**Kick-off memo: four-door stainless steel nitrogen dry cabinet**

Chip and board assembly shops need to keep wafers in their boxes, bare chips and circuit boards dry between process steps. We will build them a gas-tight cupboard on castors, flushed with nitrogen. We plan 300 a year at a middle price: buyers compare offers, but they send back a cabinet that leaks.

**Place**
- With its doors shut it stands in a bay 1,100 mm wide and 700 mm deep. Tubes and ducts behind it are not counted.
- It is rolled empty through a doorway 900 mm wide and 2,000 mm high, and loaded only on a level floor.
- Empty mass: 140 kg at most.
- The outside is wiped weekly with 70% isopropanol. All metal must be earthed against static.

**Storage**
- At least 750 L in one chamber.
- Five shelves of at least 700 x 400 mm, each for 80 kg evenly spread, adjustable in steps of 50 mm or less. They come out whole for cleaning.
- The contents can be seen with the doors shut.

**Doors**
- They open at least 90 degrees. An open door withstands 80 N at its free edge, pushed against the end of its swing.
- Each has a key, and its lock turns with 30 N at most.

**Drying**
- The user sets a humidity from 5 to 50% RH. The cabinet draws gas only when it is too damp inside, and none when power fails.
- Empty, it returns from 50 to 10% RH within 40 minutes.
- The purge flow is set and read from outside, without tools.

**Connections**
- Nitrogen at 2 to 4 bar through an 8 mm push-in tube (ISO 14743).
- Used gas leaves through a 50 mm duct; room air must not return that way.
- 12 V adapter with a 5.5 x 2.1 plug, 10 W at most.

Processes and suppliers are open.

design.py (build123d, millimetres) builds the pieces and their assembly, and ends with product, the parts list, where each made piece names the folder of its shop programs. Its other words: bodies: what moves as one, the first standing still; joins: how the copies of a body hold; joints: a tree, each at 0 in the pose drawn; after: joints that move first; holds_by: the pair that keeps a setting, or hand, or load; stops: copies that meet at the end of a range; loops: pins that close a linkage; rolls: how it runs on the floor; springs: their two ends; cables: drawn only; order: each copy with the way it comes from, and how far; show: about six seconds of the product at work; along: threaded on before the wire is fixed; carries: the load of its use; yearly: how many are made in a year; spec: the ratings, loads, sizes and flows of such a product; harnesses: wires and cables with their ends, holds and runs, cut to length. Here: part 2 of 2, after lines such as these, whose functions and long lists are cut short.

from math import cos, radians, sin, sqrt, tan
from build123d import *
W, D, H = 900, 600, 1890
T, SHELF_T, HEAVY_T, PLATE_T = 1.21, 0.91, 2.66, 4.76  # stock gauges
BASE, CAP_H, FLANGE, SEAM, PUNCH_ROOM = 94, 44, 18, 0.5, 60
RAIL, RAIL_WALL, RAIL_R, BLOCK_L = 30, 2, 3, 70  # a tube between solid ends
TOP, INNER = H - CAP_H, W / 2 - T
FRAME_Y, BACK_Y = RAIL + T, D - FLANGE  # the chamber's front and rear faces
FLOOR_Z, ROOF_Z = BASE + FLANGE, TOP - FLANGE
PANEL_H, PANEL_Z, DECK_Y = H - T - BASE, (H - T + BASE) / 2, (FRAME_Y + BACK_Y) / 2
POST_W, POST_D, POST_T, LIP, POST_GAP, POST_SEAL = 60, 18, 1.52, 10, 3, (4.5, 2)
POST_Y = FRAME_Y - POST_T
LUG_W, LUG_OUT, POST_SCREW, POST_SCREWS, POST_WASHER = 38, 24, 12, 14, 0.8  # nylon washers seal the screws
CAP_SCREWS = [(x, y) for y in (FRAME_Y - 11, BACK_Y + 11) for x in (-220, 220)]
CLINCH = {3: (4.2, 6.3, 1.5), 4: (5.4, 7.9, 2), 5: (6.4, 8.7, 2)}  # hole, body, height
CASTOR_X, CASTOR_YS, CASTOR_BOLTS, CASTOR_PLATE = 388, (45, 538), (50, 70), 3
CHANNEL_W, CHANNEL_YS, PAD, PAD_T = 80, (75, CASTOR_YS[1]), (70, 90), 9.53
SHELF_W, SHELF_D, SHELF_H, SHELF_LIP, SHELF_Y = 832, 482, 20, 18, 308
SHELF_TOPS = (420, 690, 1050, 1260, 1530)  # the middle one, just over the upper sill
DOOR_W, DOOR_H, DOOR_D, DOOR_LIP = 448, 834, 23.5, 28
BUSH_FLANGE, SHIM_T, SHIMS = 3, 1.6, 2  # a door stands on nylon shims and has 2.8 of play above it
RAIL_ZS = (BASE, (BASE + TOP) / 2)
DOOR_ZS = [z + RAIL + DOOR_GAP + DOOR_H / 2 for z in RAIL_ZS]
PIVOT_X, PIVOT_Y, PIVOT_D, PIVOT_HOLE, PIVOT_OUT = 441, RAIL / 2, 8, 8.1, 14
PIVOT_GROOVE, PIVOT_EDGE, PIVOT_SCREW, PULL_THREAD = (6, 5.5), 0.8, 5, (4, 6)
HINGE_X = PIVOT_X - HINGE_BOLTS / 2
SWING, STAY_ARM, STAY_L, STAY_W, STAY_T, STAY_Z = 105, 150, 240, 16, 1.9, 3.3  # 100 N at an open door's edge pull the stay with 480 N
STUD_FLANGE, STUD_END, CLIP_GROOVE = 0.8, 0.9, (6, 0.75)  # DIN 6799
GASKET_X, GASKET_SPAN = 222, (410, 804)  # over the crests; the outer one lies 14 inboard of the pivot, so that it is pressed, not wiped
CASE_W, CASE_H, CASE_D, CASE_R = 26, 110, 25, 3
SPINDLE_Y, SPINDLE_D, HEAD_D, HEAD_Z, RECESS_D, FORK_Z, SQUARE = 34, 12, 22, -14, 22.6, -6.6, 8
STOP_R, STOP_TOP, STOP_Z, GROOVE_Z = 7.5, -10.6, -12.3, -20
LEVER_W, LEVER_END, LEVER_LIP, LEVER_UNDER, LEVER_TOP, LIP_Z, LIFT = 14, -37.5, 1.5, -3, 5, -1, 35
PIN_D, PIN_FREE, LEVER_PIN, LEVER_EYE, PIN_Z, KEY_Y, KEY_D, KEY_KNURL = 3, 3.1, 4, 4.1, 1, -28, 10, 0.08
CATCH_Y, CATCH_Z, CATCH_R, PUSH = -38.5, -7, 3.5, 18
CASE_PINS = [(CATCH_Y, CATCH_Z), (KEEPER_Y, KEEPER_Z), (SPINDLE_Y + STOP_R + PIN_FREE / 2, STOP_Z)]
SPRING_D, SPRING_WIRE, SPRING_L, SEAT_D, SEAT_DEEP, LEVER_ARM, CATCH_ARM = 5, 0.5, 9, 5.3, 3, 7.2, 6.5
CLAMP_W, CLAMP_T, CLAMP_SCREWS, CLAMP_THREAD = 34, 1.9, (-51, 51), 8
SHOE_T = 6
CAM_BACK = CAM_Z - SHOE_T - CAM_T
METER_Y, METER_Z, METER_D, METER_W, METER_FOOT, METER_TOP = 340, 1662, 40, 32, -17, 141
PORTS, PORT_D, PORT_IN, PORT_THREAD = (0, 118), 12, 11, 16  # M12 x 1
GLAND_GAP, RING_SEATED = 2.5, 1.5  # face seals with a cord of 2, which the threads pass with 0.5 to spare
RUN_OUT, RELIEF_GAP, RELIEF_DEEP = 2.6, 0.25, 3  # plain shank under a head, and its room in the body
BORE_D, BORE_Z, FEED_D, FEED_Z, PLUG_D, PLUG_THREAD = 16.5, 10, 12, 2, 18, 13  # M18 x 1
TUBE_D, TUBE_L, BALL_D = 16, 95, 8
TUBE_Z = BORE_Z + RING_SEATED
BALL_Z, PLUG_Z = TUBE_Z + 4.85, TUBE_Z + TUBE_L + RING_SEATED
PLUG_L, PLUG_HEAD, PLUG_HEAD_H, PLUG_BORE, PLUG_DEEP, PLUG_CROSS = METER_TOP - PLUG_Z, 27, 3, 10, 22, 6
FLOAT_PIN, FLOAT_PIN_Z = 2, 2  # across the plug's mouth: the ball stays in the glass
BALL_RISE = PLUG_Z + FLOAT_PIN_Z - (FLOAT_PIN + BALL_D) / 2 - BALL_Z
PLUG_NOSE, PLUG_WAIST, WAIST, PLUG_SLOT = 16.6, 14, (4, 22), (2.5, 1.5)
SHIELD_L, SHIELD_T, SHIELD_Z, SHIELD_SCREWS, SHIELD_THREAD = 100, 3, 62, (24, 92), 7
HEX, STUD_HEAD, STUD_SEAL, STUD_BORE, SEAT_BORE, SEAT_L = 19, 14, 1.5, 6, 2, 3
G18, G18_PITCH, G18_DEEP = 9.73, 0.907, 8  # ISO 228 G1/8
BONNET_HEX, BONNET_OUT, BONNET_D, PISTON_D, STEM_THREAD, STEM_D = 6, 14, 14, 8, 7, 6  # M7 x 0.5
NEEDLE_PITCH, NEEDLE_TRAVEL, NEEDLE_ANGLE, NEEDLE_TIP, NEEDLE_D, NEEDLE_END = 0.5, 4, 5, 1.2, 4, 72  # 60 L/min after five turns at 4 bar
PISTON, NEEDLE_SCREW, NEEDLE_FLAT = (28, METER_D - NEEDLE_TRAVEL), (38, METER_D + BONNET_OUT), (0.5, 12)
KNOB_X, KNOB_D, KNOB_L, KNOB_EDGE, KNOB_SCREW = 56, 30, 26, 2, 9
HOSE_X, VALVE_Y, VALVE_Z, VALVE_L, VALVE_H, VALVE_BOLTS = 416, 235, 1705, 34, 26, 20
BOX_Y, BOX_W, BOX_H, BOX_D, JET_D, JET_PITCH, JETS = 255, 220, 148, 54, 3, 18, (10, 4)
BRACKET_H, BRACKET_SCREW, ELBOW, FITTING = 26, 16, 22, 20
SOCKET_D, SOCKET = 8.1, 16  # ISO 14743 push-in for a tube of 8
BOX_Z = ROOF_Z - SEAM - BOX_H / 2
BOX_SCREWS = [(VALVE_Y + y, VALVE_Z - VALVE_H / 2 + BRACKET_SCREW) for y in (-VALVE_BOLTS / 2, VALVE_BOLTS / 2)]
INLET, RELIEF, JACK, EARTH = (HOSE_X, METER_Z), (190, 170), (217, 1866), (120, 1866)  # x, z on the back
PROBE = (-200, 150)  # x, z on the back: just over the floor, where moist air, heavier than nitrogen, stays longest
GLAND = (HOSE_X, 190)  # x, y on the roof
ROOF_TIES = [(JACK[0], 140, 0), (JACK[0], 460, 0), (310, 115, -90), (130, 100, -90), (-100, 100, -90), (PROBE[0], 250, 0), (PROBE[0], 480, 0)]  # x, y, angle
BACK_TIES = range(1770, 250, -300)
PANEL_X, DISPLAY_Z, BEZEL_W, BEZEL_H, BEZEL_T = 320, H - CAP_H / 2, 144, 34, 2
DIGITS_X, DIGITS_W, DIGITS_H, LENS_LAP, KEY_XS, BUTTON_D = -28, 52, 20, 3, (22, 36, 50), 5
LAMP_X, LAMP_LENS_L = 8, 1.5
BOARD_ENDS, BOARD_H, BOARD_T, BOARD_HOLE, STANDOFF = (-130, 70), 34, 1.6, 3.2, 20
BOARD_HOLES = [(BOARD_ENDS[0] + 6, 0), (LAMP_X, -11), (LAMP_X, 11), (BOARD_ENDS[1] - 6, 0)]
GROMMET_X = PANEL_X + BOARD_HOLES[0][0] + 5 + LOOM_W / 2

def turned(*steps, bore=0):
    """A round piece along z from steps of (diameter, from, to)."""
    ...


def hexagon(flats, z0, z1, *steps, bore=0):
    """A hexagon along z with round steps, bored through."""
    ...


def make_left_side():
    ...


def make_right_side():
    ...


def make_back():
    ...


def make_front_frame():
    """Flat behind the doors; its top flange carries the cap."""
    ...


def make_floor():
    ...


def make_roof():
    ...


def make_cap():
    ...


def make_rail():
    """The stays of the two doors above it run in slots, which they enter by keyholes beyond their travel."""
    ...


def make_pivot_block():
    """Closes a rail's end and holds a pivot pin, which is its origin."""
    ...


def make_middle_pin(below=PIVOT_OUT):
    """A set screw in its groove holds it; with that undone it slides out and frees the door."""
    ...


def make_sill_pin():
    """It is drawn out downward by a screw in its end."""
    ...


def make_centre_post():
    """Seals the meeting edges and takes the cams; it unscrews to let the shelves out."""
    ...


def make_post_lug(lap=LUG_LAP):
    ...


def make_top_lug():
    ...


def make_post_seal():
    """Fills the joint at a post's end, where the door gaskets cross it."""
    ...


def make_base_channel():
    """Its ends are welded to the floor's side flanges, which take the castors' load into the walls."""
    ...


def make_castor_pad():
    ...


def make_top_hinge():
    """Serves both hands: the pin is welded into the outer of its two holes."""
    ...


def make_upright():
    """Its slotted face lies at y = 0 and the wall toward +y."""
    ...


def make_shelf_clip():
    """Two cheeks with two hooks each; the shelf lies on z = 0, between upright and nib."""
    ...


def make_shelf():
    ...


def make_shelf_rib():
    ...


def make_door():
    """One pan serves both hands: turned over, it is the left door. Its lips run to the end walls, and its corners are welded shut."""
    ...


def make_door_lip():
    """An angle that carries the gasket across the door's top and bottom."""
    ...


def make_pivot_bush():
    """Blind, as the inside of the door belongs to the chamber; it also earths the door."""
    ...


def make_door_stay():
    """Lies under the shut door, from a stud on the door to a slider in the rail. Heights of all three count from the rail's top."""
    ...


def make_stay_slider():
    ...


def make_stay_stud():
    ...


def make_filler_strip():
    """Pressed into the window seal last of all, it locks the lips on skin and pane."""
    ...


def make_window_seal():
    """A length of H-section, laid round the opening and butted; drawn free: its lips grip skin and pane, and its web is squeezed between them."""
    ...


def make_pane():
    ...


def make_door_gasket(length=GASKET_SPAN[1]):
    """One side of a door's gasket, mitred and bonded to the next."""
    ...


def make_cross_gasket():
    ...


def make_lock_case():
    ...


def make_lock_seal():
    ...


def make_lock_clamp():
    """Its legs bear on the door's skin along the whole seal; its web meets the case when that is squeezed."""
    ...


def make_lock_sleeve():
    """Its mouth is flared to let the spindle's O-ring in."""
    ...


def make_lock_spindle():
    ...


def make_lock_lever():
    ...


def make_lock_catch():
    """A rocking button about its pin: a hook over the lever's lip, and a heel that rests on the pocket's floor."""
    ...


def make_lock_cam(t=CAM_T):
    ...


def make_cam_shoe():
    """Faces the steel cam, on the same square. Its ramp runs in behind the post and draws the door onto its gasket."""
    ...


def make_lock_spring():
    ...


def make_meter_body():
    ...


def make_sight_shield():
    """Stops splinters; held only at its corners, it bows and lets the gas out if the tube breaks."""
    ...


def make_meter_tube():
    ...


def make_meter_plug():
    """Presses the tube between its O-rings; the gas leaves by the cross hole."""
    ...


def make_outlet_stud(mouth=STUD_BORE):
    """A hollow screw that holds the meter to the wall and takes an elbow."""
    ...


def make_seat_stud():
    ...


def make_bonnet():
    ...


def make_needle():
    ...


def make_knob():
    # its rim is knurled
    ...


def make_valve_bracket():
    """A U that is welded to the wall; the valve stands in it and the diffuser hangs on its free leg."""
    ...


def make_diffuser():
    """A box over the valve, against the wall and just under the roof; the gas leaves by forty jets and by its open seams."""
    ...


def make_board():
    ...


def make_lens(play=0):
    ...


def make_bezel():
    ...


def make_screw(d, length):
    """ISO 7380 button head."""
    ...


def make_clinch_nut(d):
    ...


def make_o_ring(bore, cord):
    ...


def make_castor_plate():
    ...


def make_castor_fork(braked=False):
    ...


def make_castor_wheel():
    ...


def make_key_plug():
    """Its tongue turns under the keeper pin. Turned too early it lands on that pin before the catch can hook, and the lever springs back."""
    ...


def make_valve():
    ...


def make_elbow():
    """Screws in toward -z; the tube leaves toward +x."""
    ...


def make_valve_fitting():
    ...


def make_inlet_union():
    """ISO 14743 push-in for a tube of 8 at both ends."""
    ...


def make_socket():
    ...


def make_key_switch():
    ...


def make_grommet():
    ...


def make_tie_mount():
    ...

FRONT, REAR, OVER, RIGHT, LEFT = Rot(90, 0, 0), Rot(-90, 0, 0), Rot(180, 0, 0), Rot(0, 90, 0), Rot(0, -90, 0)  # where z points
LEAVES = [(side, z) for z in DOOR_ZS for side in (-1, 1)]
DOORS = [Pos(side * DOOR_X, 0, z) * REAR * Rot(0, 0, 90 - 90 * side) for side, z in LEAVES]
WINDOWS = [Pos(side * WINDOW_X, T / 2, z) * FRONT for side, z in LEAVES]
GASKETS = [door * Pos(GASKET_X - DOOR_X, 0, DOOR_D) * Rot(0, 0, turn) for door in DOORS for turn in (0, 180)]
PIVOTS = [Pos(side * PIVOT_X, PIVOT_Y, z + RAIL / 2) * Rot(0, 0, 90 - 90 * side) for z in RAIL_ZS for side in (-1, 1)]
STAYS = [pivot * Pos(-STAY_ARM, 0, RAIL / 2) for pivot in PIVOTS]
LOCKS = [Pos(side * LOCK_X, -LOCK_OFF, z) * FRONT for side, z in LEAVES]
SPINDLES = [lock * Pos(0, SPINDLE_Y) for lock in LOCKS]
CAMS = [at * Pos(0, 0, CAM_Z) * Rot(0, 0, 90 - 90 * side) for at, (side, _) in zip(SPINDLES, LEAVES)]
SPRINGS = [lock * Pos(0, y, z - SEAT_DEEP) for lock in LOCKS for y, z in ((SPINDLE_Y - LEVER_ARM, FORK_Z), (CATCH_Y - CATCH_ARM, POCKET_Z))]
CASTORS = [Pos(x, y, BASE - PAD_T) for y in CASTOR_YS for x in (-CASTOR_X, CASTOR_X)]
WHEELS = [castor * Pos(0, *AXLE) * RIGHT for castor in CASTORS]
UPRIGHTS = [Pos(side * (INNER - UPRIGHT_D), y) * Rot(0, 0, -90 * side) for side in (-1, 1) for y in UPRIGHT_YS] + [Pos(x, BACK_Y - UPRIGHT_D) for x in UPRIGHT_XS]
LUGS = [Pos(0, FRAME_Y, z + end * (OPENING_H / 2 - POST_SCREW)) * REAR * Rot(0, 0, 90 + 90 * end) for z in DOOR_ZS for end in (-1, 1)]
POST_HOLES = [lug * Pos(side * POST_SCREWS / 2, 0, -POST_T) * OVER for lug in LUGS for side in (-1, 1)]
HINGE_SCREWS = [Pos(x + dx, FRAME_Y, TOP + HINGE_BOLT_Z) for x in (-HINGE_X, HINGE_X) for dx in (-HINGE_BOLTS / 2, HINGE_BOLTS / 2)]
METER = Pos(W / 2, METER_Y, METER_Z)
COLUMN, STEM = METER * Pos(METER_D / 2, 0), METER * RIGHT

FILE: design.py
SHIELD = METER * Pos(METER_D, 0, SHIELD_Z) * Plane.YZ.location
VALVE = Pos(HOSE_X, VALVE_Y, VALVE_Z)
BOX = Pos(INNER - BOX_D, BOX_Y, BOX_Z) * Plane.YZ.location
BOARD, BEZEL = Pos(PANEL_X, FRAME_Y - STANDOFF, DISPLAY_Z) * FRONT, Pos(PANEL_X, 0, DISPLAY_Z) * FRONT


def on_back(at, out=0):
    """A place so far behind the back's inner face, z pointing out of the cabinet."""
    return Pos(at[0], BACK_Y + out, at[1]) * REAR


def copies(piece, places):
    return [place * piece for place in places]


TIES = [Pos(x, y, ROOF_Z + T) * Rot(0, 0, turn) for x, y, turn in ROOF_TIES] + [on_back((PROBE[0], z), T) for z in BACK_TIES]

if __name__ == "__main__":
    assembly = Compound(children=[
        Pos(0, DECK_Y, FLOOR_Z) * OVER * make_floor(),  # Floor-1
        Pos(-W / 2, 0, BASE) * make_left_side(),  # Left side-1
        Pos(W / 2, 0, BASE) * make_right_side(),  # Right side-1
        on_back((0, PANEL_Z)) * make_back(),  # Back-1
        Pos(0, FRAME_Y, PANEL_Z) * FRONT * make_front_frame(),  # Front frame-1
        Pos(0, DECK_Y, ROOF_Z) * make_roof(),  # Roof-1
        Pos(0, D / 2, H) * make_cap(),  # Cap-1
        *copies(make_clinch_nut(4), [Pos(x, y, H - 2 * T) * OVER for x, y in CAP_SCREWS]),  # Cap nut
        *copies(make_screw(4, 6), [Pos(x, y, H) for x, y in CAP_SCREWS]),  # Cap screw
        *copies(make_rail(), [Pos(0, RAIL / 2, z + RAIL / 2) for z in RAIL_ZS]),  # Rail
        *copies(make_pivot_block(), PIVOTS),  # Pivot block
        *copies(make_centre_post(), [Pos(0, POST_Y, z) * REAR for z in DOOR_ZS]),  # Centre post
        *copies(make_post_lug(), LUGS[:3]),  # Post lug
        LUGS[3] * make_top_lug(),  # Top lug-1
        *copies(make_post_seal(), [lug * Pos(0, POST_SCREW - POST_GAP / 2) for lug in LUGS]),  # Post seal
        *copies(turned((9, 0, POST_WASHER), bore=4.3), POST_HOLES),  # Post washer
        *copies(make_screw(4, 8), [at * Pos(0, 0, POST_WASHER) for at in POST_HOLES]),  # Post screw
        *copies(make_base_channel(), [Pos(0, y, BASE) for y in CHANNEL_YS]),  # Base channel
        *copies(make_castor_pad(), CASTORS),  # Castor pad
        *copies(make_castor_plate(), CASTORS),  # Castor plate
        *copies(make_castor_fork(braked=True), CASTORS[:2]),  # Braked fork
        *copies(make_castor_fork(), CASTORS[2:]),  # Castor fork
        *copies(make_castor_wheel(), WHEELS),  # Castor wheel
        *copies(hexagon(13, 0, 5.3, (8, -12, 0)), [at * hole * Pos(0, 0, -CASTOR_PLATE) * OVER for at in CASTORS for hole in GridLocations(*CASTOR_BOLTS, 2, 2)]),  # Castor bolt
        *copies(make_upright(), [at * Pos(0, 0, FLOOR_Z) for at in UPRIGHTS]),  # Upright
        *copies(make_shelf_clip(), [at * Pos(0, 0, z - SHELF_H) for z in SHELF_TOPS for at in UPRIGHTS]),  # Shelf clip
        *copies(make_shelf(), [Pos(0, SHELF_Y, z) * OVER for z in SHELF_TOPS]),  # Shelf
        *copies(make_shelf_rib(), [Pos(0, SHELF_Y, z - SHELF_H + SHELF_T) for z in SHELF_TOPS]),  # Shelf rib
        *copies(make_door(), DOORS),  # Door
        *copies(make_door_lip(), [at * Rot(0, 0, turn) * Pos(0, T - DOOR_H / 2) for at in DOORS for turn in (0, 180)]),  # Door lip
        *copies(make_window_seal(), WINDOWS),  # Window seal
        *copies(make_pane(), WINDOWS),  # Pane
        *copies(make_filler_strip(), WINDOWS),  # Filler strip
        *copies(make_door_gasket(), [at * Rot(0, 0, 90) * Pos(0, GASKET_SPAN[0] / 2) for at in GASKETS]),  # Door gasket
        *copies(make_cross_gasket(), [at * Pos(0, GASKET_SPAN[1] / 2) for at in GASKETS]),  # Cross gasket
        *copies(make_pivot_bush(), [Pos(side * PIVOT_X, PIVOT_Y, z) * end * Pos(0, 0, -DOOR_H / 2) for side, z in LEAVES for end in (Pos(), OVER)]),  # Pivot bush
        *copies(make_sill_pin(), PIVOTS[:2]),  # Sill pin
        *copies(make_middle_pin(), PIVOTS[2:]),  # Middle pin
        *copies(turned((PIVOT_SCREW, -6, 0)), [at * Pos(W / 2 - PIVOT_X, 0) * RIGHT for at in PIVOTS]),  # Pivot screw
        *copies(turned((16, 0, SHIM_T), bore=8.4), [at * Pos(0, 0, RAIL / 2 + i * SHIM_T) for at in PIVOTS for i in range(SHIMS)]),  # Door shim
        *copies(make_door_stay(), STAYS),  # Door stay
        *copies(make_stay_slider(), [at * Pos(-STAY_L, 0) for at in STAYS]),  # Stay slider
        *copies(make_stay_stud(), STAYS),  # Stay stud
        *copies(turned((12, 0, 0.7), bore=CLIP_GROOVE[0]), [at * Pos(0, 0, STAY_Z - CLIP_GROOVE[1]) for at in STAYS]),  # Stay clip
        *copies(turned((PIVOT_D, 0, PIVOT_OUT + 4)), [Pos(x, PIVOT_Y, TOP - PIVOT_OUT) for x in (-PIVOT_X, PIVOT_X)]),  # Top pin
        *copies(make_top_hinge(), [Pos(x, PIVOT_Y, TOP) for x in (-HINGE_X, HINGE_X)]),  # Top hinge
        *copies(make_clinch_nut(5), [at * REAR for at in HINGE_SCREWS]),  # Hinge nut
        *copies(make_screw(5, 8), [at * Pos(0, -T - HEAVY_T) * FRONT for at in HINGE_SCREWS]),  # Hinge screw
        *copies(make_lock_case(), LOCKS),  # Lock case
        *copies(make_lock_seal(), LOCKS),  # Lock seal
        *copies(make_lock_clamp(), [at * Pos(0, 0, -CASE_D - CLAMP_T) for at in LOCKS]),  # Lock clamp
        *copies(make_screw(3, 8), [at * Pos(0, y, -CASE_D - CLAMP_T) * OVER for at in LOCKS for y in CLAMP_SCREWS]),  # Clamp screw
        *copies(make_lock_sleeve(), SPINDLES),  # Lock sleeve
        *copies(make_lock_spindle(), SPINDLES),  # Lock spindle
        *copies(make_o_ring(9.5, 1.5), [at * Pos(0, 0, GROOVE_Z) for at in SPINDLES]),  # Spindle O-ring
        *copies(make_lock_lever(), LOCKS),  # Lock lever
        *copies(turned((LEVER_PIN, 0, 20)), [at * Pos(-10, 0, PIN_Z) * RIGHT for at in SPINDLES]),  # Lever pin
        *copies(make_lock_catch(), [at * Pos(0, CATCH_Y, CATCH_Z) for at in LOCKS]),  # Lock catch
        *copies(turned((PIN_D, 0, 24)), [at * Pos(-12, y, z) * RIGHT for at in LOCKS for y, z in CASE_PINS]),  # Case pin
        *copies(make_lock_spring(), SPRINGS),  # Lock spring
        *copies(turned((KEY_D + KEY_KNURL, LEVER_UNDER, LEVER_TOP + 0.8), (11.5, -4.5, LEVER_UNDER), bore=7), [at * Pos(0, KEY_Y) for at in LOCKS]),  # Key barrel
        *copies(make_key_plug(), [at * Pos(0, KEY_Y) for at in LOCKS]),  # Key plug
        *copies(make_cam_shoe(), CAMS),  # Cam shoe
        *copies(make_lock_cam(), [at * Pos(0, 0, -SHOE_T) for at in CAMS]),  # Lock cam
        *copies(turned((15, 0, 1.2), bore=5.3), [at * Pos(0, 0, CAM_BACK) * OVER for at in SPINDLES]),  # Cam washer
        *copies(make_screw(5, 10), [at * Pos(0, 0, CAM_BACK - 1.2) * OVER for at in SPINDLES]),  # Cam screw
        METER * make_meter_body(),  # Meter body-1
        SHIELD * make_sight_shield(),  # Sight shield-1
        *copies(make_screw(3, 8), [SHIELD * hole * Pos(0, 0, SHIELD_T) for hole in GridLocations(*SHIELD_SCREWS, 2, 2)]),  # Shield screw
        COLUMN * Pos(0, 0, TUBE_Z) * make_meter_tube(),  # Meter tube-1
        COLUMN * Pos(0, 0, BALL_Z) * Sphere(BALL_D / 2),  # Float ball-1
        COLUMN * Pos(0, 0, PLUG_Z) * make_meter_plug(),  # Meter plug-1
        COLUMN * Pos(-8, 0, PLUG_Z + FLOAT_PIN_Z) * RIGHT * turned((FLOAT_PIN, 0, 16)),  # Float pin-1
        COLUMN * Pos(0, 0, METER_TOP - RING_SEATED / 2) * make_o_ring(PLUG_D + 1, 2),  # Plug O-ring-1
        COLUMN * Pos(0, 0, TUBE_Z - RING_SEATED / 2) * make_o_ring(FEED_D, 2),  # Tube O-ring-1
        COLUMN * Pos(0, 0, PLUG_Z - RING_SEATED / 2) * make_o_ring(FEED_D + 1, 2),  # Neck O-ring-1
        *copies(make_o_ring(PORT_D + 1, 2), [METER * Pos(RING_SEATED / 2, 0, z) * RIGHT for z in PORTS] + [STEM * Pos(0, 0, METER_D - RING_SEATED / 2)]),  # Port O-ring
        *copies(turned((HEX, -T - STUD_SEAL, -T), bore=12.7), [Pos(0, 0, z) * STEM for z in PORTS]),  # Stud washer
        STEM * make_seat_stud(),  # Seat stud-1
        Pos(0, 0, PORTS[1]) * STEM * make_outlet_stud(),  # Outlet stud-1
        STEM * Pos(0, 0, METER_D) * make_bonnet(),  # Bonnet-1
        STEM * make_needle(),  # Needle-1
        STEM * Pos(0, 0, sum(PISTON) / 2) * make_o_ring(5.5, 1.5),  # Needle O-ring-1
        STEM * Pos(0, 0, KNOB_X) * make_knob(),  # Knob-1
        STEM * Pos(STEM_D / 2 - NEEDLE_FLAT[0] + 12, 0, KNOB_X + KNOB_SCREW) * RIGHT * turned((4, -12, 0)),  # Knob screw-1
        *copies(make_elbow(), [METER * Pos(-T - STUD_HEAD, 0, z) * LEFT * Rot(0, 0, turn) for z, turn in zip(PORTS, (90, 180))]),  # Elbow
        VALVE * make_valve(),  # Solenoid valve-1
        VALVE * Pos(0, 0, -VALVE_H / 2) * make_valve_bracket(),  # Valve bracket-1
        *copies(make_screw(4, 8), [VALVE * Pos(0, y, -VALVE_H / 2 - HEAVY_T) * OVER for y in (-VALVE_BOLTS / 2, VALVE_BOLTS / 2)]),  # Valve screw
        VALVE * Pos(0, VALVE_L / 2) * REAR * make_valve_fitting(),  # Valve fitting-1
        VALVE * Pos(0, -VALVE_L / 2) * FRONT * hexagon(13, 0, 4, (G18, -6, 0), (11, 0, 18), bore=5),  # Silencer-1
        BOX * make_diffuser(),  # Diffuser-1
        *copies(make_clinch_nut(4), [Pos(INNER - BOX_D + T + HEAVY_T, y, z) * RIGHT for y, z in BOX_SCREWS]),  # Diffuser nut
        *copies(make_screw(4, 6), [Pos(INNER - BOX_D, y, z) * LEFT for y, z in BOX_SCREWS]),  # Diffuser screw
        on_back(INLET) * make_inlet_union(),  # Inlet union-1
        on_back(INLET, T) * hexagon(24, 0, 8, bore=16),  # Inlet nut-1
        on_back(RELIEF, T) * turned((50, 0, 16), (32, -12, 0), bore=25),  # Relief valve-1
        on_back(RELIEF) * OVER * hexagon(41, 0, 7, bore=32),  # Relief nut-1
        on_back(JACK, T) * make_socket(),  # Supply socket-1
        on_back(JACK) * OVER * hexagon(13, 0, 4, bore=8),  # Socket nut-1
        on_back(EARTH) * turned((5, 0, 16)),  # Earth stud-1
        *copies(turned((10, 0, 1), bore=5.3), [on_back(EARTH, T + z) for z in (0, 1)]),  # Earth washer
        on_back(EARTH, T + 2) * hexagon(8, 0, 4.7, bore=5),  # Earth nut-1
        Pos(*GLAND, ROOF_Z + T) * hexagon(15, 0, 3.5, (12, -8, 22), (16.7, 5.5, 18), bore=4),  # Cable gland-1
        Pos(*GLAND, ROOF_Z) * OVER * hexagon(18, 0, 6, bore=12),  # Roof nut-1
        on_back(PROBE, T) * hexagon(17, 0, 6, (12, -12, 0), (10, -45, 12)),  # Humidity probe-1
        on_back(PROBE) * OVER * hexagon(18, 0, 6, bore=12),  # Probe nut-1
        *copies(make_tie_mount(), TIES),  # Tie mount
        *copies(make_grommet(), [Pos(GROMMET_X, FRAME_Y - T / 2, DISPLAY_Z) * FRONT, on_back((PROBE[0], JACK[1]), T / 2)]),  # Grommet
        BOARD * make_board(),  # Controller board-1
        *copies(make_key_switch(), [BOARD * Pos(x, 0, BOARD_T) for x in KEY_XS]),  # Key switch
        *copies(turned((CLINCH[3][0], 0, STANDOFF), bore=3), [BOARD * Pos(x, y, -STANDOFF) for x, y in BOARD_HOLES]),  # Standoff
        *copies(make_screw(3, 8), [BOARD * Pos(x, y, BOARD_T) for x, y in BOARD_HOLES]),  # Board screw
        BEZEL * make_bezel(),  # Bezel-1
        BEZEL * Pos(DIGITS_X, 0) * make_lens(),  # Lens-1
        BEZEL * Pos(LAMP_X, 0, BEZEL_T) * turned((BUTTON_D - 0.1, -LAMP_LENS_L, 0), (BUTTON_D + 1, 0, 0.8)),  # Lamp lens-1
    ])


# ---- Product
def made(material, finish, *names):
    return {name: {"folder": name.lower().replace(" ", "_"), "material": material, "finish": finish, **({"threads": THREADS[name]} if name in THREADS else {})} for name in names}


def bought(name, finish="stainless steel", **more):
    return {"bought": name, "finish": finish, **more}


def thread(d, pitch, start, end, male=True):
    """A thread between two points, or two heights on z."""
    start, end = (p if isinstance(p, tuple) else (0, 0, p) for p in (start, end))
    return {"male": male, "d": d, "pitch": pitch, "from": start, "to": end}


def each(name, last, first=1):
    return [f"{name}-{i}" for i in range(first, last + 1)]


def pair(name, i):
    return each(name, 2 * i, 2 * i - 1)


def put(names, way=None, travel=40, **more):
    return {"put": [names] if isinstance(names, str) else names, **({"from": way, "travel": travel} if way else {}), **more}


def through_front(names, *moves, **more):
    """Goes in by a door's or a window's opening; the moves lead from its place to that opening."""
    return put(names, path=[*moves, (0, -D, 0)], **more)


def group(name, *steps):
    return {"group": name, "steps": steps}


def hose(name, length, *ends):
    return {"name": name, "after": "Inlet nut-1", "ends": {key: {"on": on, "by": "fitting", "at": at, "out": out} for key, (on, at, out) in zip("ab", ends)},
            "runs": [["a", length, "b"]], "cables": [{"kind": "PU hose 8x6", "d": 8, "from": "a", "to": "b"}]}


def ties(*mounts):
    return {f"tie {i}": {"tie": f"Tie mount-{i}", "at": point(TIES[i - 1], z=7.2), "along": [round(v) for v in TIES[i - 1].y_axis.direction]} for i in mounts}


def point(place, x=0, y=0, z=0):
    return [round(v, 3) for v in (place * Pos(x, y, z)).position]


PX, NX, PY, NY, PZ, NZ = (1, 0, 0), (-1, 0, 0), (0, 1, 0), (0, -1, 0), (0, 0, 1), (0, 0, -1)
FOUR, FIVE = range(1, 5), range(1, 6)
ALL_LUGS = each("Post lug", 3) + ["Top lug-1"]
CLIPS = [[f"Shelf clip-{len(UPRIGHTS) * i + k + 1}" for i in range(len(SHELF_TOPS))] for k in range(len(UPRIGHTS))]  # of each upright
CASTOR, KEY_LOCK = "low-profile plate swivel castor 65 x 38, polyamide, 350 kg, front pair with brake", "miniature key cylinder 10 mm, knurled, with tongue and two keys"
PIPE_END = [thread(G18, G18_PITCH, 0, -6)]
STUD_THREADS = [thread(PORT_D, 1, RUN_OUT, PORT_IN), thread(G18, G18_PITCH, -T - STUD_HEAD, G18_DEEP - T - STUD_HEAD, False)]
THREADS = {
    "Seat stud": STUD_THREADS, "Outlet stud": STUD_THREADS,
    "Bonnet": [thread(PORT_D, 1, -RUN_OUT, -PORT_IN), thread(STEM_THREAD, NEEDLE_PITCH, 0, BONNET_OUT, False)],
    "Needle": [thread(STEM_THREAD, NEEDLE_PITCH, *NEEDLE_SCREW)],
    "Meter plug": [thread(PLUG_D, 1, WAIST[1], PLUG_L - RUN_OUT)],
    "Meter body": [thread(PLUG_D, 1, (METER_D / 2, 0, METER_TOP), (METER_D / 2, 0, METER_TOP - PLUG_THREAD), False),
                   thread(PORT_D, 1, (METER_D, 0, 0), (METER_D - PORT_THREAD, 0, 0), False), *[thread(PORT_D, 1, (0, 0, z), (PORT_THREAD, 0, z), False) for z in PORTS]],
}

product = {
    "name": "Four-door stainless steel nitrogen dry cabinet",
    "yearly": 300,
    "pieces": {
        **made("stainless steel 304", "stainless steel", "Floor", "Left side", "Right side", "Back", "Front frame", "Roof", "Cap", "Rail", "Centre post",
               "Post lug", "Top lug", "Base channel", "Castor pad", "Upright", "Shelf clip", "Shelf", "Shelf rib", "Door", "Door lip", "Top hinge", "Lock clamp", "Lock cam",
               "Lock spring", "Valve bracket", "Diffuser", "Pivot block", "Door stay"),
        **made("stainless steel 303", "stainless steel", "Lock spindle", "Needle", "Sill pin", "Middle pin"),
        **made("aluminium 6061-T6", "nickel", "Lock case", "Lock lever", "Lock catch", "Meter body"),
        **made("brass C360", "brass", "Lock sleeve", "Stay slider", "Stay stud"),
        **made("brass C360", "nickel", "Pivot bush", "Meter plug", "Seat stud", "Outlet stud", "Bonnet"),
        **made("rubber EPDM", "black rubber", "Lock seal"),
        **made("foam", "dark grey foam", "Door gasket", "Cross gasket", "Post seal"),  # closed-cell EPDM sponge
        **made("borosilicate glass 3.3", "clear", "Meter tube", "Lens"),
        **made("acetal (POM)", "black plastic", "Knob", "Cam shoe"),
        **made("ABS", "light grey plastic", "Bezel"),
        **made("FR4", "black plastic", "Controller board"),
        "Pane": bought("toughened glass 312 x 630 x 3.2", "clear", material="glass", grams=1540),
        "Window seal": bought("glazing rubber by the metre, EPDM H-section 13 x 10 for sheet 1.2 and glass 3.2", "black rubber", material="rubber EPDM", grams=210),
        "Filler strip": bought("filler strip 3 by the metre, for glazing rubber", "light grey plastic", material="TPE", grams=15),
        "Lamp lens": bought("low panel lens for a hole of 5", "clear", material="PC", grams=0.2),
        "Sight shield": bought("polycarbonate plate 32 x 100 x 3, cut and drilled", "clear", material="PC", grams=11),
        "Door shim": bought("NYLON M8", "white plastic"),
        "Post washer": bought("NYLON M4", "white plastic"),
        "Castor plate": bought(CASTOR, "zinc steel", material="steel", grams=260),
        "Braked fork": bought(CASTOR, "zinc steel", material="steel", grams=200),  # the pedal rocks, and locks wheel and swivel
        "Castor fork": bought(CASTOR, "zinc steel", material="steel", grams=160),
        "Castor wheel": bought(CASTOR, "dark grey plastic", material="PA6", grams=170),
        "Grommet": bought("edge grommet strip for sheet 1.2", "black rubber", material="rubber EPDM", grams=1),
        "Stud washer": bought("bonded sealing washer M12, 12.7 x 19 x 1.5, NBR lip", material="stainless steel", grams=1.5),
        "Key barrel": bought(KEY_LOCK, "chrome", material="brass", grams=3),
        "Key plug": bought(KEY_LOCK, "steel", material="brass", grams=4),
        "Elbow": bought("push-in swivel elbow G1/8 for tube 8, with seal", "nickel", material="brass", grams=30, threads=PIPE_END),
        "Valve fitting": bought("push-in fitting G1/8 for tube 8, with seal", "nickel", material="brass", grams=16, threads=PIPE_END),
        "Silencer": bought("sintered stainless silencer G1/8", material="stainless steel", grams=10, threads=PIPE_END),
        "Inlet union": bought("push-in bulkhead union for tube 8 (ISO 14743), with face seal", "nickel", material="brass", grams=45, threads=[thread(16, 1.5, 0, 17)]),
        "Solenoid valve": bought("2/2 solenoid valve, normally closed, G1/8, orifice 4, 12 V 4.8 W, with lead", "black plastic", material="brass", grams=170, threads=[
            *[thread(G18, G18_PITCH, (0, s * VALVE_L / 2, 0), (0, s * (VALVE_L / 2 - G18_DEEP), 0), False) for s in (-1, 1)],
            *[thread(4, 0.7, (0, y, -VALVE_H / 2), (0, y, 6 - VALVE_H / 2), False) for y in (-VALVE_BOLTS / 2, VALVE_BOLTS / 2)]]),
        "Relief valve": bought("one-way relief valve 20 Pa, bulkhead with face seal, spigot 50", "light grey plastic", material="PP", grams=25, threads=[thread(32, 1.5, 0, -12)]),
        "Relief nut": bought("gland lock nut M32 x 1.5", "light grey plastic", material="PA6", grams=5, threads=[thread(32, 1.5, 0, 7, False)]),
        "Humidity probe": bought("humidity and temperature probe, I2C, 5 V, 2% RH, bulkhead with face seal and side lead", material="stainless steel", grams=30, threads=[thread(12, 1.5, 0, -12)]),
        "Tie mount": bought("self-adhesive cable tie mount 28 x 28", "white plastic", material="PA6", grams=2),
        "Key switch": bought("tactile switch 6 x 6 x 13, 12 V 50 mA", "black plastic", material="PA6", grams=0.4),
        "Supply socket": bought("JACK 5.5x2.1", "nickel"),  # takes a class II adapter of 12 V 1.5 A, centre positive
        "Cable gland": bought("GLAND M12", "light grey plastic"),
        "Cam washer": bought("large washer ISO 7093, 5.3 x 15", material="stainless steel", grams=1.5),
        **{name: bought(f"ORING {size}", "black rubber", material="rubber NBR") for name, size in {
            "Spindle O-ring": "9.5x1.5", "Plug O-ring": "19x2", "Tube O-ring": "12x2", "Neck O-ring": "13x2", "Port O-ring": "13x2", "Needle O-ring": "5.5x1.5"}.items()},
        # A2, so that the top pins weld; clinch parts are hardened for stainless sheet; castor bolts and lock and hinge screws get thread locker
        **{name: bought(size, material="stainless steel") for name, size in {
            "Cap nut": "CLINCH M4", "Cap screw": "ISO7380 M4x6", "Post screw": "ISO7380 M4x8", "Castor bolt": "ISO4017 M8x12",
            "Pivot screw": "ISO4026 M5x6", "Stay clip": "DIN6799 6", "Float pin": "ISO2338 2x16", "Top pin": "ISO2338 8x18", "Hinge nut": "CLINCH M5", "Hinge screw": "ISO7380 M5x8",
            "Clamp screw": "ISO7380 M3x8", "Lever pin": "ISO2338 4x20", "Case pin": "ISO2338 3x24", "Cam screw": "ISO7380 M5x10",
            "Float ball": "BALL 8", "Shield screw": "ISO7380 M3x8", "Knob screw": "ISO4026 M4x12", "Valve screw": "ISO7380 M4x8", "Diffuser nut": "CLINCH M4", "Diffuser screw": "ISO7380 M4x6",
            "Inlet nut": "ISO4035 M16x1.5", "Socket nut": "ISO4035 M8x1", "Roof nut": "ISO4035 M12x1.5", "Probe nut": "ISO4035 M12x1.5", "Standoff": "STANDOFF M3x20", "Board screw": "ISO7380 M3x8",
            "Earth stud": "STUD M5x16", "Earth washer": "ISO7089 M5", "Earth nut": "ISO4032 M5"}.items()},
    },
    "bodies": {
        "cabinet": [],
        **{f"door {i}": [f"{name}-{i}" for name in ("Door", "Window seal", "Pane", "Filler strip", "Stay stud", "Stay clip", "Lock case", "Lock seal", "Lock clamp", "Lock sleeve")]
           + [a for name in ("Door lip", "Door gasket", "Cross gasket", "Pivot bush", "Clamp screw") for a in pair(name, i)]
           + each("Case pin", 3 * i, 3 * i - 2) + [f"Lock spring-{2 * i}"] for i in FOUR},
        **{f"stay {i}": [f"Door stay-{i}", f"Stay slider-{i}"] for i in FOUR},
        **{f"spindle {i}": [f"{name}-{i}" for name in ("Lock spindle", "Spindle O-ring", "Lever pin", "Cam shoe", "Lock cam", "Cam washer", "Cam screw")]
           + [f"Lock spring-{2 * i - 1}"] for i in FOUR},
        **{f"lever {i}": [f"Lock lever-{i}", f"Key barrel-{i}"] for i in FOUR},
        **{f"catch {i}": [f"Lock catch-{i}"] for i in FOUR},
        **{f"plug {i}": [f"Key plug-{i}"] for i in FOUR},
        **{f"fork {i}": [name] for i, name in zip(FOUR, each("Braked fork", 2) + each("Castor fork", 2))},
        **{f"wheel {i}": [f"Castor wheel-{i}"] for i in FOUR},
        "needle": ["Needle-1", "Needle O-ring-1", "Knob-1", "Knob screw-1"],
        "ball": ["Float ball-1"],
    },
    "joins": [
        # unbroken, gas-tight laser seams; the corners and reliefs of all pans are TIG welded shut and dressed, but drawn open
        *[[a, b, "weld"] for a in ("Floor-1", "Roof-1") for b in ("Back-1", "Front frame-1", "Left side-1", "Right side-1")],
        *[[a, b, "weld"] for a in ("Back-1", "Front frame-1") for b in ("Left side-1", "Right side-1")],
        *[[a, f"Door-{i}", "weld"] for i in FOUR for a in pair("Door lip", i)],
        # TIG fillets
        *[[a, "Front frame-1", "weld"] for a in each("Rail", 2)],
        *[[a, b, "weld"] for i in (1, 2) for a in pair("Pivot block", i) for b in (f"Rail-{i}", "Front frame-1")],
        *[[a, "Front frame-1", "weld"] for a in ALL_LUGS], ["Post lug-1", "Floor-1", "weld"], ["Top lug-1", "Roof-1", "weld"],
        *[[a, "Floor-1", "weld"] for a in each("Base channel", 2)],  # along the legs and round both ends, dressed flush before the sides go on
        *[[f"Castor pad-{i}", f"Base channel-{(i + 1) // 2}", "weld"] for i in FOUR],
        *[[f"Castor pad-{i}", b, "weld"] for i in (1, 2) for b in ("Rail-1", f"Pivot block-{i}")],
        *[[f"Top pin-{i}", f"Top hinge-{i}", "weld"] for i in (1, 2)],
        # spot welds, with a flat electrode on the show face
        *[[f"Upright-{i}", wall, "weld"] for i, wall in enumerate(["Left side-1"] * 2 + ["Right side-1"] * 2 + ["Back-1"] * 3, 1)],
        *[[f"Shelf rib-{i}", f"Shelf-{i}", "weld"] for i in FIVE],
        ["Valve bracket-1", "Right side-1", "weld"],
        # self-clinching: the sheet flows into a groove in the shank
        *[[a, "Front frame-1", "press"] for a in pair("Cap nut", 1) + each("Hinge nut", 4) + each("Standoff", 4)],
        *[[a, "Back-1", "press"] for a in pair("Cap nut", 2) + ["Earth stud-1"]],
        *[[a, "Valve bracket-1", "press"] for a in each("Diffuser nut", 2)],
        # other joins
        *[[clip, f"Upright-{k}", "rests"] for k, clips in enumerate(CLIPS, 1) for clip in clips],
        *[[f"Shelf-{i}", clip, "rests"] for clips in CLIPS for i, clip in zip(FIVE, clips)],
        *[[f"{a}-{i}", f"{b}-{i}", how] for i in FOUR for a, b, how in (  # the window seal's lips are levered over skin and pane
            ("Window seal", "Door", "snap"), ("Pane", "Window seal", "snap"), ("Filler strip", "Window seal", "snap"), ("Stay clip", "Stay stud", "snap"),
            ("Lock sleeve", "Lock case", "press"), ("Lever pin", "Lock spindle", "press"), ("Key barrel", "Lock lever", "press"))],
        *[[a, f"Lock case-{i}", "press"] for i in FOUR for a in each("Case pin", 3 * i, 3 * i - 2)],
        *[[a, f"Door-{i}", "solder"] for i in FOUR for a in pair("Pivot bush", i) + [f"Stay stud-{i}"]],  # silver-brazed by torch, as are the sliders
        *[[f"Stay slider-{i}", f"Door stay-{i}", "solder"] for i in FOUR],
        *[[a, b, "glue"] for i in FOUR for a in pair("Door gasket", i) for b in pair("Cross gasket", i) + [f"Door-{i}"]],
        *[[a, b, "glue"] for i in FOUR for a, b in zip(pair("Cross gasket", i), reversed(pair("Door lip", i)))],
        *[[a, b, "glue"] for a, b in zip(each("Post seal", 4), ALL_LUGS)],
        ["Grommet-1", "Front frame-1", "snap"], ["Grommet-2", "Back-1", "snap"],
        *[[a, "Roof-1" if i < len(ROOF_TIES) else "Back-1", "glue"] for i, a in enumerate(each("Tie mount", len(TIES)))],
        *[[a, "Controller board-1", "solder"] for a in each("Key switch", 3)],
        ["Bezel-1", "Cap-1", "glue"], ["Lens-1", "Cap-1", "glue"], ["Lamp lens-1", "Bezel-1", "glue"], ["Float pin-1", "Meter plug-1", "press"],
    ],
    "joints": [
        *[joint for i, lock, (side, z) in zip(FOUR, LOCKS, LEAVES) for joint in (
            {"name": f"door {i}", "type": "hinge", "on": "cabinet", "moves": f"door {i}", "at": [side * PIVOT_X, PIVOT_Y, z], "axis": [0, 0, side],
             "range": [0, SWING], "after": {f"push {i}": PUSH, f"lift {i}": LIFT, f"turn {i}": 90}},
            {"name": f"stay {i}", "type": "hinge", "on": f"door {i}", "moves": f"stay {i}", "at": point(STAYS[i - 1], z=STAY_Z), "axis": [0, 0, -side]},
            {"name": f"push {i}", "type": "hinge", "on": f"door {i}", "moves": f"catch {i}", "at": point(lock, 0, CATCH_Y, CATCH_Z), "axis": PX, "range": [0, PUSH]},
            {"name": f"turn {i}", "type": "hinge", "on": f"door {i}", "moves": f"spindle {i}", "at": point(lock, 0, SPINDLE_Y, -CASE_D), "axis": NY,
             "range": [0, 90], "after": {f"push {i}": PUSH, f"lift {i}": LIFT}, "holds_by": [f"Spindle O-ring-{i}", f"Lock sleeve-{i}"]},
            {"name": f"lift {i}", "type": "hinge", "on": f"spindle {i}", "moves": f"lever {i}", "at": point(lock, 0, SPINDLE_Y, PIN_Z), "axis": NX,
             "range": [0, LIFT], "after": {f"push {i}": PUSH}, "holds_by": [f"Lock catch-{i}", f"Lock lever-{i}"]},
            {"name": f"key {i}", "type": "hinge", "on": f"lever {i}", "moves": f"plug {i}", "at": point(lock, 0, KEY_Y), "axis": NY, "range": [0, 90],
             "holds_by": [f"Key plug-{i}", f"Key barrel-{i}"]})],
        *[joint for i, castor, wheel in zip(FOUR, CASTORS, WHEELS) for joint in (
            {"name": f"swivel {i}", "type": "hinge", "on": "cabinet", "moves": f"fork {i}", "at": point(castor, z=-13), "axis": PZ},
            {"name": f"wheel {i}", "type": "hinge", "on": f"fork {i}", "moves": f"wheel {i}", "at": point(wheel), "axis": PX})],
        {"name": "needle", "type": "screw", "on": "cabinet", "moves": "needle", "at": point(STEM, z=METER_D), "axis": PX, "pitch": NEEDLE_PITCH,
         "range": [0, 360 * NEEDLE_TRAVEL / NEEDLE_PITCH], "holds_by": ["Needle O-ring-1", "Bonnet-1"]},
        {"name": "float", "type": "slide", "on": "cabinet", "moves": "ball", "at": point(COLUMN, z=BALL_Z), "axis": PZ, "range": [0, BALL_RISE], "holds_by": "load"},
    ],
    "loops": [{"type": "slot", "between": ["cabinet", f"stay {i}"], "at": point(stay, -STAY_L), "axis": PZ, "along": PX} for i, stay in zip(FOUR, STAYS)],
    "stops": [
        *[{"joint": f"door {i}", "at": 0, "between": [f"Door gasket-{2 * i - 1}", f"Centre post-{(i + 1) // 2}"]} for i in FOUR],
        *[{"joint": f"{joint} {i}", "at": at, "between": [f"{a}-{i}", b]} for i in FOUR for joint, at, a, b in (
            ("door", SWING, "Stay slider", f"Rail-{(i + 1) // 2}"),
            ("push", 0, "Lock catch", f"Lock case-{i}"), ("push", PUSH, "Lock catch", f"Lock case-{i}"), ("lift", LIFT, "Lock lever", f"Lock spindle-{i}"),
            ("turn", 0, "Lock spindle", f"Case pin-{3 * i}"), ("turn", 90, "Lock spindle", f"Case pin-{3 * i}"))],
        {"joint": "needle", "at": 0, "between": ["Needle-1", "Seat stud-1"]},
        {"joint": "needle", "at": 360 * NEEDLE_TRAVEL / NEEDLE_PITCH, "between": ["Needle-1", "Bonnet-1"]},
        {"joint": "float", "at": 0, "between": ["Float ball-1", "Meter tube-1"]},
        {"joint": "float", "at": BALL_RISE, "between": ["Float ball-1", "Float pin-1"]},
    ],
    "springs": [{"copy": f"Lock spring-{2 * i - k}", "from": [f"{a} {i}", point(SPRINGS[2 * i - k - 1])], "to": [f"{b} {i}", point(SPRINGS[2 * i - k - 1], z=SPRING_L)]}
                for i in FOUR for k, a, b in ((1, "spindle", "lever"), (0, "door", "catch"))],
    "rolls": {"along": PY, "wheels": [[f"wheel {i}", f"Castor wheel-{i}"] for i in FOUR]},
    "order": [
        # the welded shell
        put("Floor-1"), put(each("Base channel", 2), NZ),
        group("back", put("Back-1"), put(each("Upright", 7, 5), NY), put(pair("Cap nut", 2), NZ, 10), put("Earth stud-1", NY)), put("@back", PY),
        put("Roof-1", NY),
        *[group(f"rail {i}", put(f"Rail-{i}"), put(f"Pivot block-{2 * i - 1}", NX), put(f"Pivot block-{2 * i}", PX)) for i in (1, 2)],
        group("frame", put("Front frame-1"), put(ALL_LUGS, PY), put("@rail 1", NY), put("@rail 2", NY), put(pair("Cap nut", 1), NZ, 10),
              put(each("Hinge nut", 4) + each("Standoff", 4), PY)), put("@frame", NY),
        group("left wall", put("Left side-1"), put(pair("Upright", 1), PX)), put("@left wall", NX),
        group("bracket", put("Valve bracket-1"), put(each("Diffuser nut", 2), path=[(10, 0, 0), (0, 0, 30)])),
        group("right wall", put("Right side-1"), put(pair("Upright", 2), NX), put("@bracket", NX)), put("@right wall", PX, 60),
        put(each("Castor pad", 4), NZ),
        *[step for i, fork in zip(FOUR, each("Braked fork", 2) + each("Castor fork", 2)) for step in (
            put([f"Castor plate-{i}", fork, f"Castor wheel-{i}"], NZ), *[put(pair("Castor bolt", 2 * i - k), path=[(0, 0, -12.5), (x, 0, 0)]) for k, x in ((1, -30), (0, 30))])],
        # the gas side
        group("valve stem", put("Needle-1"), put("Needle O-ring-1", NX), put("Bonnet-1", PX, 60), put("Port O-ring-3", NX)),
        group("plug", put("Meter plug-1"), put("Float pin-1", PX)),
        group("meter", put("Meter body-1"), *[put(name, PZ, 150) for name in ("Tube O-ring-1", "Meter tube-1", "Float ball-1", "Neck O-ring-1", "Plug O-ring-1", "@plug")],
              put("Sight shield-1", PX), put(each("Shield screw", 4), PX), put("@valve stem", PX), put("Knob-1", PX), put("Knob screw-1", NZ), put(each("Port O-ring", 2), NX)),
        put("@meter", PX), through_front(each("Stud washer", 2), (-90, 0, 0)),
        through_front(["Seat stud-1", "Outlet stud-1"], (-90, 0, 0)), through_front(each("Elbow", 2), (-90, 0, 0)),
        group("valve", put("Solenoid valve-1"), put("Valve fitting-1", PY), put("Silencer-1", NY)),
        through_front("@valve", (0, 0, 35), (-70, 0, 0)), through_front(each("Valve screw", 2), (0, 0, -15), (-70, 0, 0)),
        through_front("Inlet union-1", (0, -60, 0), (-150, 0, 0)), put(["Inlet nut-1", "Relief valve-1", "Supply socket-1", "Earth washer-1"], PY),
        through_front("Relief nut-1", (0, -30, 0), (0, 0, 50)), put("Socket nut-1", path=[(0, -20, 0), (0, 0, 60)]), put("Earth washer-2", PY), put("Earth nut-1", PY),
        put(["Cable gland-1"] + each("Tie mount", len(ROOF_TIES)), PZ, 70), put(["Humidity probe-1", "Grommet-2"] + each("Tie mount", len(TIES), len(ROOF_TIES) + 1), PY, 70),
        through_front("Roof nut-1", (0, 0, -15), (-80, 0, 0), (0, 0, -40)), through_front("Probe nut-1", (0, -60, 0), (0, 0, 60)),
        # shelves and posts
        *[through_front(sum(clips, []), (0, 0, 5.5), *out) for clips, out in (
            (CLIPS[:2], [(30, 0, 0), (0, 0, 120)]), (CLIPS[2:4], [(-30, 0, 0), (0, 0, 120)]), (CLIPS[4:], [(0, -30, 0), (0, 0, 120)]))],
        *[step for i, z in zip(FIVE, SHELF_TOPS) for step in (
            group(f"shelf {i}", put(f"Shelf-{i}"), put(f"Shelf rib-{i}", NZ, turn={"at": [0, SHELF_Y, z], "axis": PZ, "angle": 24})),
            through_front(f"@shelf {i}", (0, 0, 40)))],
        put(each("Post seal", 4), NY), put(each("Centre post", 2), NY, 60), put(each("Post washer", 8), NY), put(each("Post screw", 8), NY),
        # locks and doors
        *[step for i in FOUR for step in (
            group(f"grip {i}", put(f"Lock lever-{i}"), put([f"Key barrel-{i}", f"Key plug-{i}"], PY)),
            group(f"handle {i}", put(f"Lock spindle-{i}"), put(f"Spindle O-ring-{i}", PY), put(f"Lock spring-{2 * i - 1}", NY), put(f"@grip {i}", NY), put(f"Lever pin-{i}", PX)),
            group(f"lock {i}", put(f"Lock case-{i}"), put([f"Lock sleeve-{i}", f"Lock spring-{2 * i}"], NY, 60), put(f"Lock catch-{i}", NY),
                  put(f"@handle {i}", NY, 70, aside={f"Lock catch-{i}": [0, 0, -LEVER_LIP]}), put(each("Case pin", 3 * i, 3 * i - 2), PX), put(f"Lock seal-{i}", PY, 70)),
            group(f"leaf {i}", put(f"Door-{i}"), put(pair("Door lip", i), PY), put(f"Pivot bush-{2 * i - 1}", NZ), put(f"Pivot bush-{2 * i}", PZ), put(f"Stay stud-{i}", NZ),
                  put(f"@lock {i}", NY, 70), put(f"Lock clamp-{i}", PY), put(pair("Clamp screw", i), PY), put(pair("Door gasket", i), PY), put(pair("Cross gasket", i), PY)),
            group(f"stay {i}", put(f"Door stay-{i}"), put(f"Stay slider-{i}", NZ)), put(f"@stay {i}", path=[(-LEAVES[i - 1][0] * STAY_W, 0, 0), (0, 0, 10), (0, -40, 0)]))],
        *[put(each("Door shim", 4 * SHIMS)[k::SHIMS], NY) for k in range(SHIMS)],

        # a lower stay waits at its keyhole; it is put on its stud once the door hangs and stands ajar
        *[put(f"@leaf {i}", NY, 80, aside={f"{name}-{i}": [-side * STAY_W, 0, 0] for name in ("Door stay", "Stay slider")}) for i, side in ((1, -1), (2, 1))],
        put(each("Sill pin", 2), NZ, 50), put(each("Middle pin", 2), PZ, 60), put(each("Pivot screw", 4)[::2], NX), put(each("Pivot screw", 4)[1::2], PX),
        *[put(f"@leaf {i}", path=[(0, 0, PIVOT_OUT + 0.5), (0, -80, 0)]) for i in (3, 4)],
        *[step for i in (1, 2) for step in (group(f"hinge {i}", put(f"Top hinge-{i}"), put(f"Top pin-{i}", PZ)), put(f"@hinge {i}", path=[(0, 0, PIVOT_OUT), (0, -40, 0)]))],
        put(each("Hinge screw", 4), NY), put(each("Stay clip", 4), NY),
        *[through_front(f"{name}-{i}", (0, 15, 0), (side * 150, 0, 0)) for i, (side, _) in zip(FOUR, LEAVES) for name in ("Cam shoe", "Lock cam", "Cam washer", "Cam screw")],
        # controller, wiring, glazing and cap
        put("Grommet-1", NY), group("controller", put("Controller board-1"), put(each("Key switch", 3), NY)), put("@controller", NY), put(each("Board screw", 4), NY),
        through_front("Diffuser-1", (-170, 0, 0), (0, 0, -100)), through_front(each("Diffuser screw", 2), (-150, 0, 0)),
        put(each("Window seal", 4), NY), put(each("Pane", 4), NY), put(each("Filler strip", 4), NY),
        group("cap", put("Cap-1"), put("Bezel-1", NY), put(["Lens-1", "Lamp lens-1"], NY)), put("@cap", path=[(0, -10, 0), (0, 0, 60)]), put(each("Cap screw", 4), PZ),
    ],
    "harnesses": [
        hose("Inlet hose", 238, ("Inlet union-1", point(on_back(INLET, -2)), NY), ("Elbow-1", [HOSE_X, METER_Y + ELBOW - SOCKET, METER_Z], PY)),
        hose("Valve hose", 130, ("Elbow-2", [HOSE_X, METER_Y, METER_Z + PORTS[1] - ELBOW + SOCKET], NZ), ("Valve fitting-1", point(VALVE, 0, VALVE_L / 2 + FITTING - SOCKET), PY)),
        {"name": "Supply", "after": "Board screw-4",
         "ends": {"board": {"board": "Controller board-1", "ref": "J1"}, "socket": {"on": "Supply socket-1", "by": "solder", "at": point(on_back(JACK, T - 13)), "out": NY, "row": PX, "pitch": 4}},
         "holds": ties(1, 2), "runs": [["board", 130, "tie 1", 325, "tie 2", 120, "socket"]],
         "wires": [["VIN", "board.1", "socket.1", "AWG22 red", 0.5], ["GND", "board.2", "socket.2", "AWG22 black", 0.5]]},
        {"name": "Valve", "after": "Board screw-4",
         "ends": {"board": {"board": "Controller board-1", "ref": "J2", "fitted_in_place": True}, "coil": {"on": "Solenoid valve-1", "by": "lead", "at": point(VALVE, 0, -14, 30), "out": NY}},
         "holds": {**ties(3), "gland": {"by": "Cable gland-1", "at": [*GLAND, ROOF_Z + 8], "along": NZ}}, "runs": [["board", 150, "tie 3", 150, "gland", 125, "coil"]],
         "cables": [{"kind": "2x0.25 cable", "d": 4, "from": "board", "to": "coil", "cores": [["+12V", "1", "1", "brown", 0.4], ["COIL", "3", "2", "blue", 0.4]]}]},
        {"name": "Probe", "after": "Board screw-4",
         "ends": {"board": {"board": "Controller board-1", "ref": "J3"}, "probe": {"on": "Humidity probe-1", "by": "lead", "at": point(on_back(PROBE, T + 9), y=-5), "out": PZ}},
         "holds": ties(*range(4, len(TIES) + 1)),
         "runs": [["board", 135, "tie 4", 232, "tie 5", 205, "tie 6", 232, "tie 7", 220, point(on_back((PROBE[0], JACK[1]))), "tie 8",
                   *[step for i in range(9, len(TIES) + 1) for step in (301, f"tie {i}")], 120, "probe"]],
         "cables": [{"kind": "4x0.14 screened cable", "d": 4, "from": "board", "to": "probe", "cores": [
             [net, str(pin), str(pin), colour, 0.01] for pin, net, colour in zip(FOUR, ("+5V", "SDA", "GND", "SCL"), ("red", "green", "black", "yellow"))]}]},
    ],
    "show": [
        {"move": {"needle": 600, "float": 50}, "light": True, "seconds": 1},
        {"move": {"push 3": PUSH, "push 4": PUSH}, "seconds": 0.3},
        {"move": {"lift 3": LIFT, "lift 4": LIFT}, "seconds": 0.4},
        {"move": {"turn 3": 90, "turn 4": 90, "push 3": 0, "push 4": 0}, "seconds": 0.7},
        {"move": {"door 3": 100, "door 4": 100}, "seconds": 1.8},
        {"move": {"door 3": 0, "door 4": 0}, "seconds": 1.4},
        {"move": {"turn 3": 0, "turn 4": 0, "push 3": PUSH, "push 4": PUSH}, "seconds": 0.5},
        {"move": {"lift 3": 0, "lift 4": 0}, "seconds": 0.3},  # the lever's lip itself rocks the catch aside
        {"move": {"push 3": 0, "push 4": 0}, "seconds": 0.2},
    ],
    "carries": [{"on": [shelf], "newtons": 981} for shelf in each("Shelf", 5)],
    "spec": {
        "size": [W + KNOB_X + KNOB_L, D, H], "volts": 12, "watts": 6, "bar": 4, "range_c": [10, 40], "meets": ["N2"],
        "wetted": ["Inlet union-1", "Elbow-1", "Seat stud-1", "Needle-1", "Bonnet-1", "Meter body-1", "Meter tube-1", "Float ball-1", "Meter plug-1", "Outlet stud-1",
                   "Elbow-2", "Valve fitting-1", "Solenoid valve-1", "Silencer-1", "Diffuser-1", "Relief valve-1"],  # so are the seals and all in the chamber
        "mates": [["Inlet union-1", "push-in 8", point(on_back(INLET, 17)), PY], ["Relief valve-1", "duct 50"], ["Seat stud-1", "G1/8"], ["Outlet stud-1", "G1/8"]],
        # the flowmeter's stretch, between the inlet hose and the solenoid valve
        "flows": [{"of": "nitrogen", "bar": 4, "in": point(STEM, z=-4), "out": point(METER, -4, 0, PORTS[1]), "bore": SEAT_BORE,
                   "open": {"needle": 360 * NEEDLE_TRAVEL / NEEDLE_PITCH, "float": BALL_RISE}, "shut": {"needle": 0}}],
        "loads": [{"in": "Meter body-1", "bar": 4}, {"joint": "door 4", "newtons": 100}],
    },
}
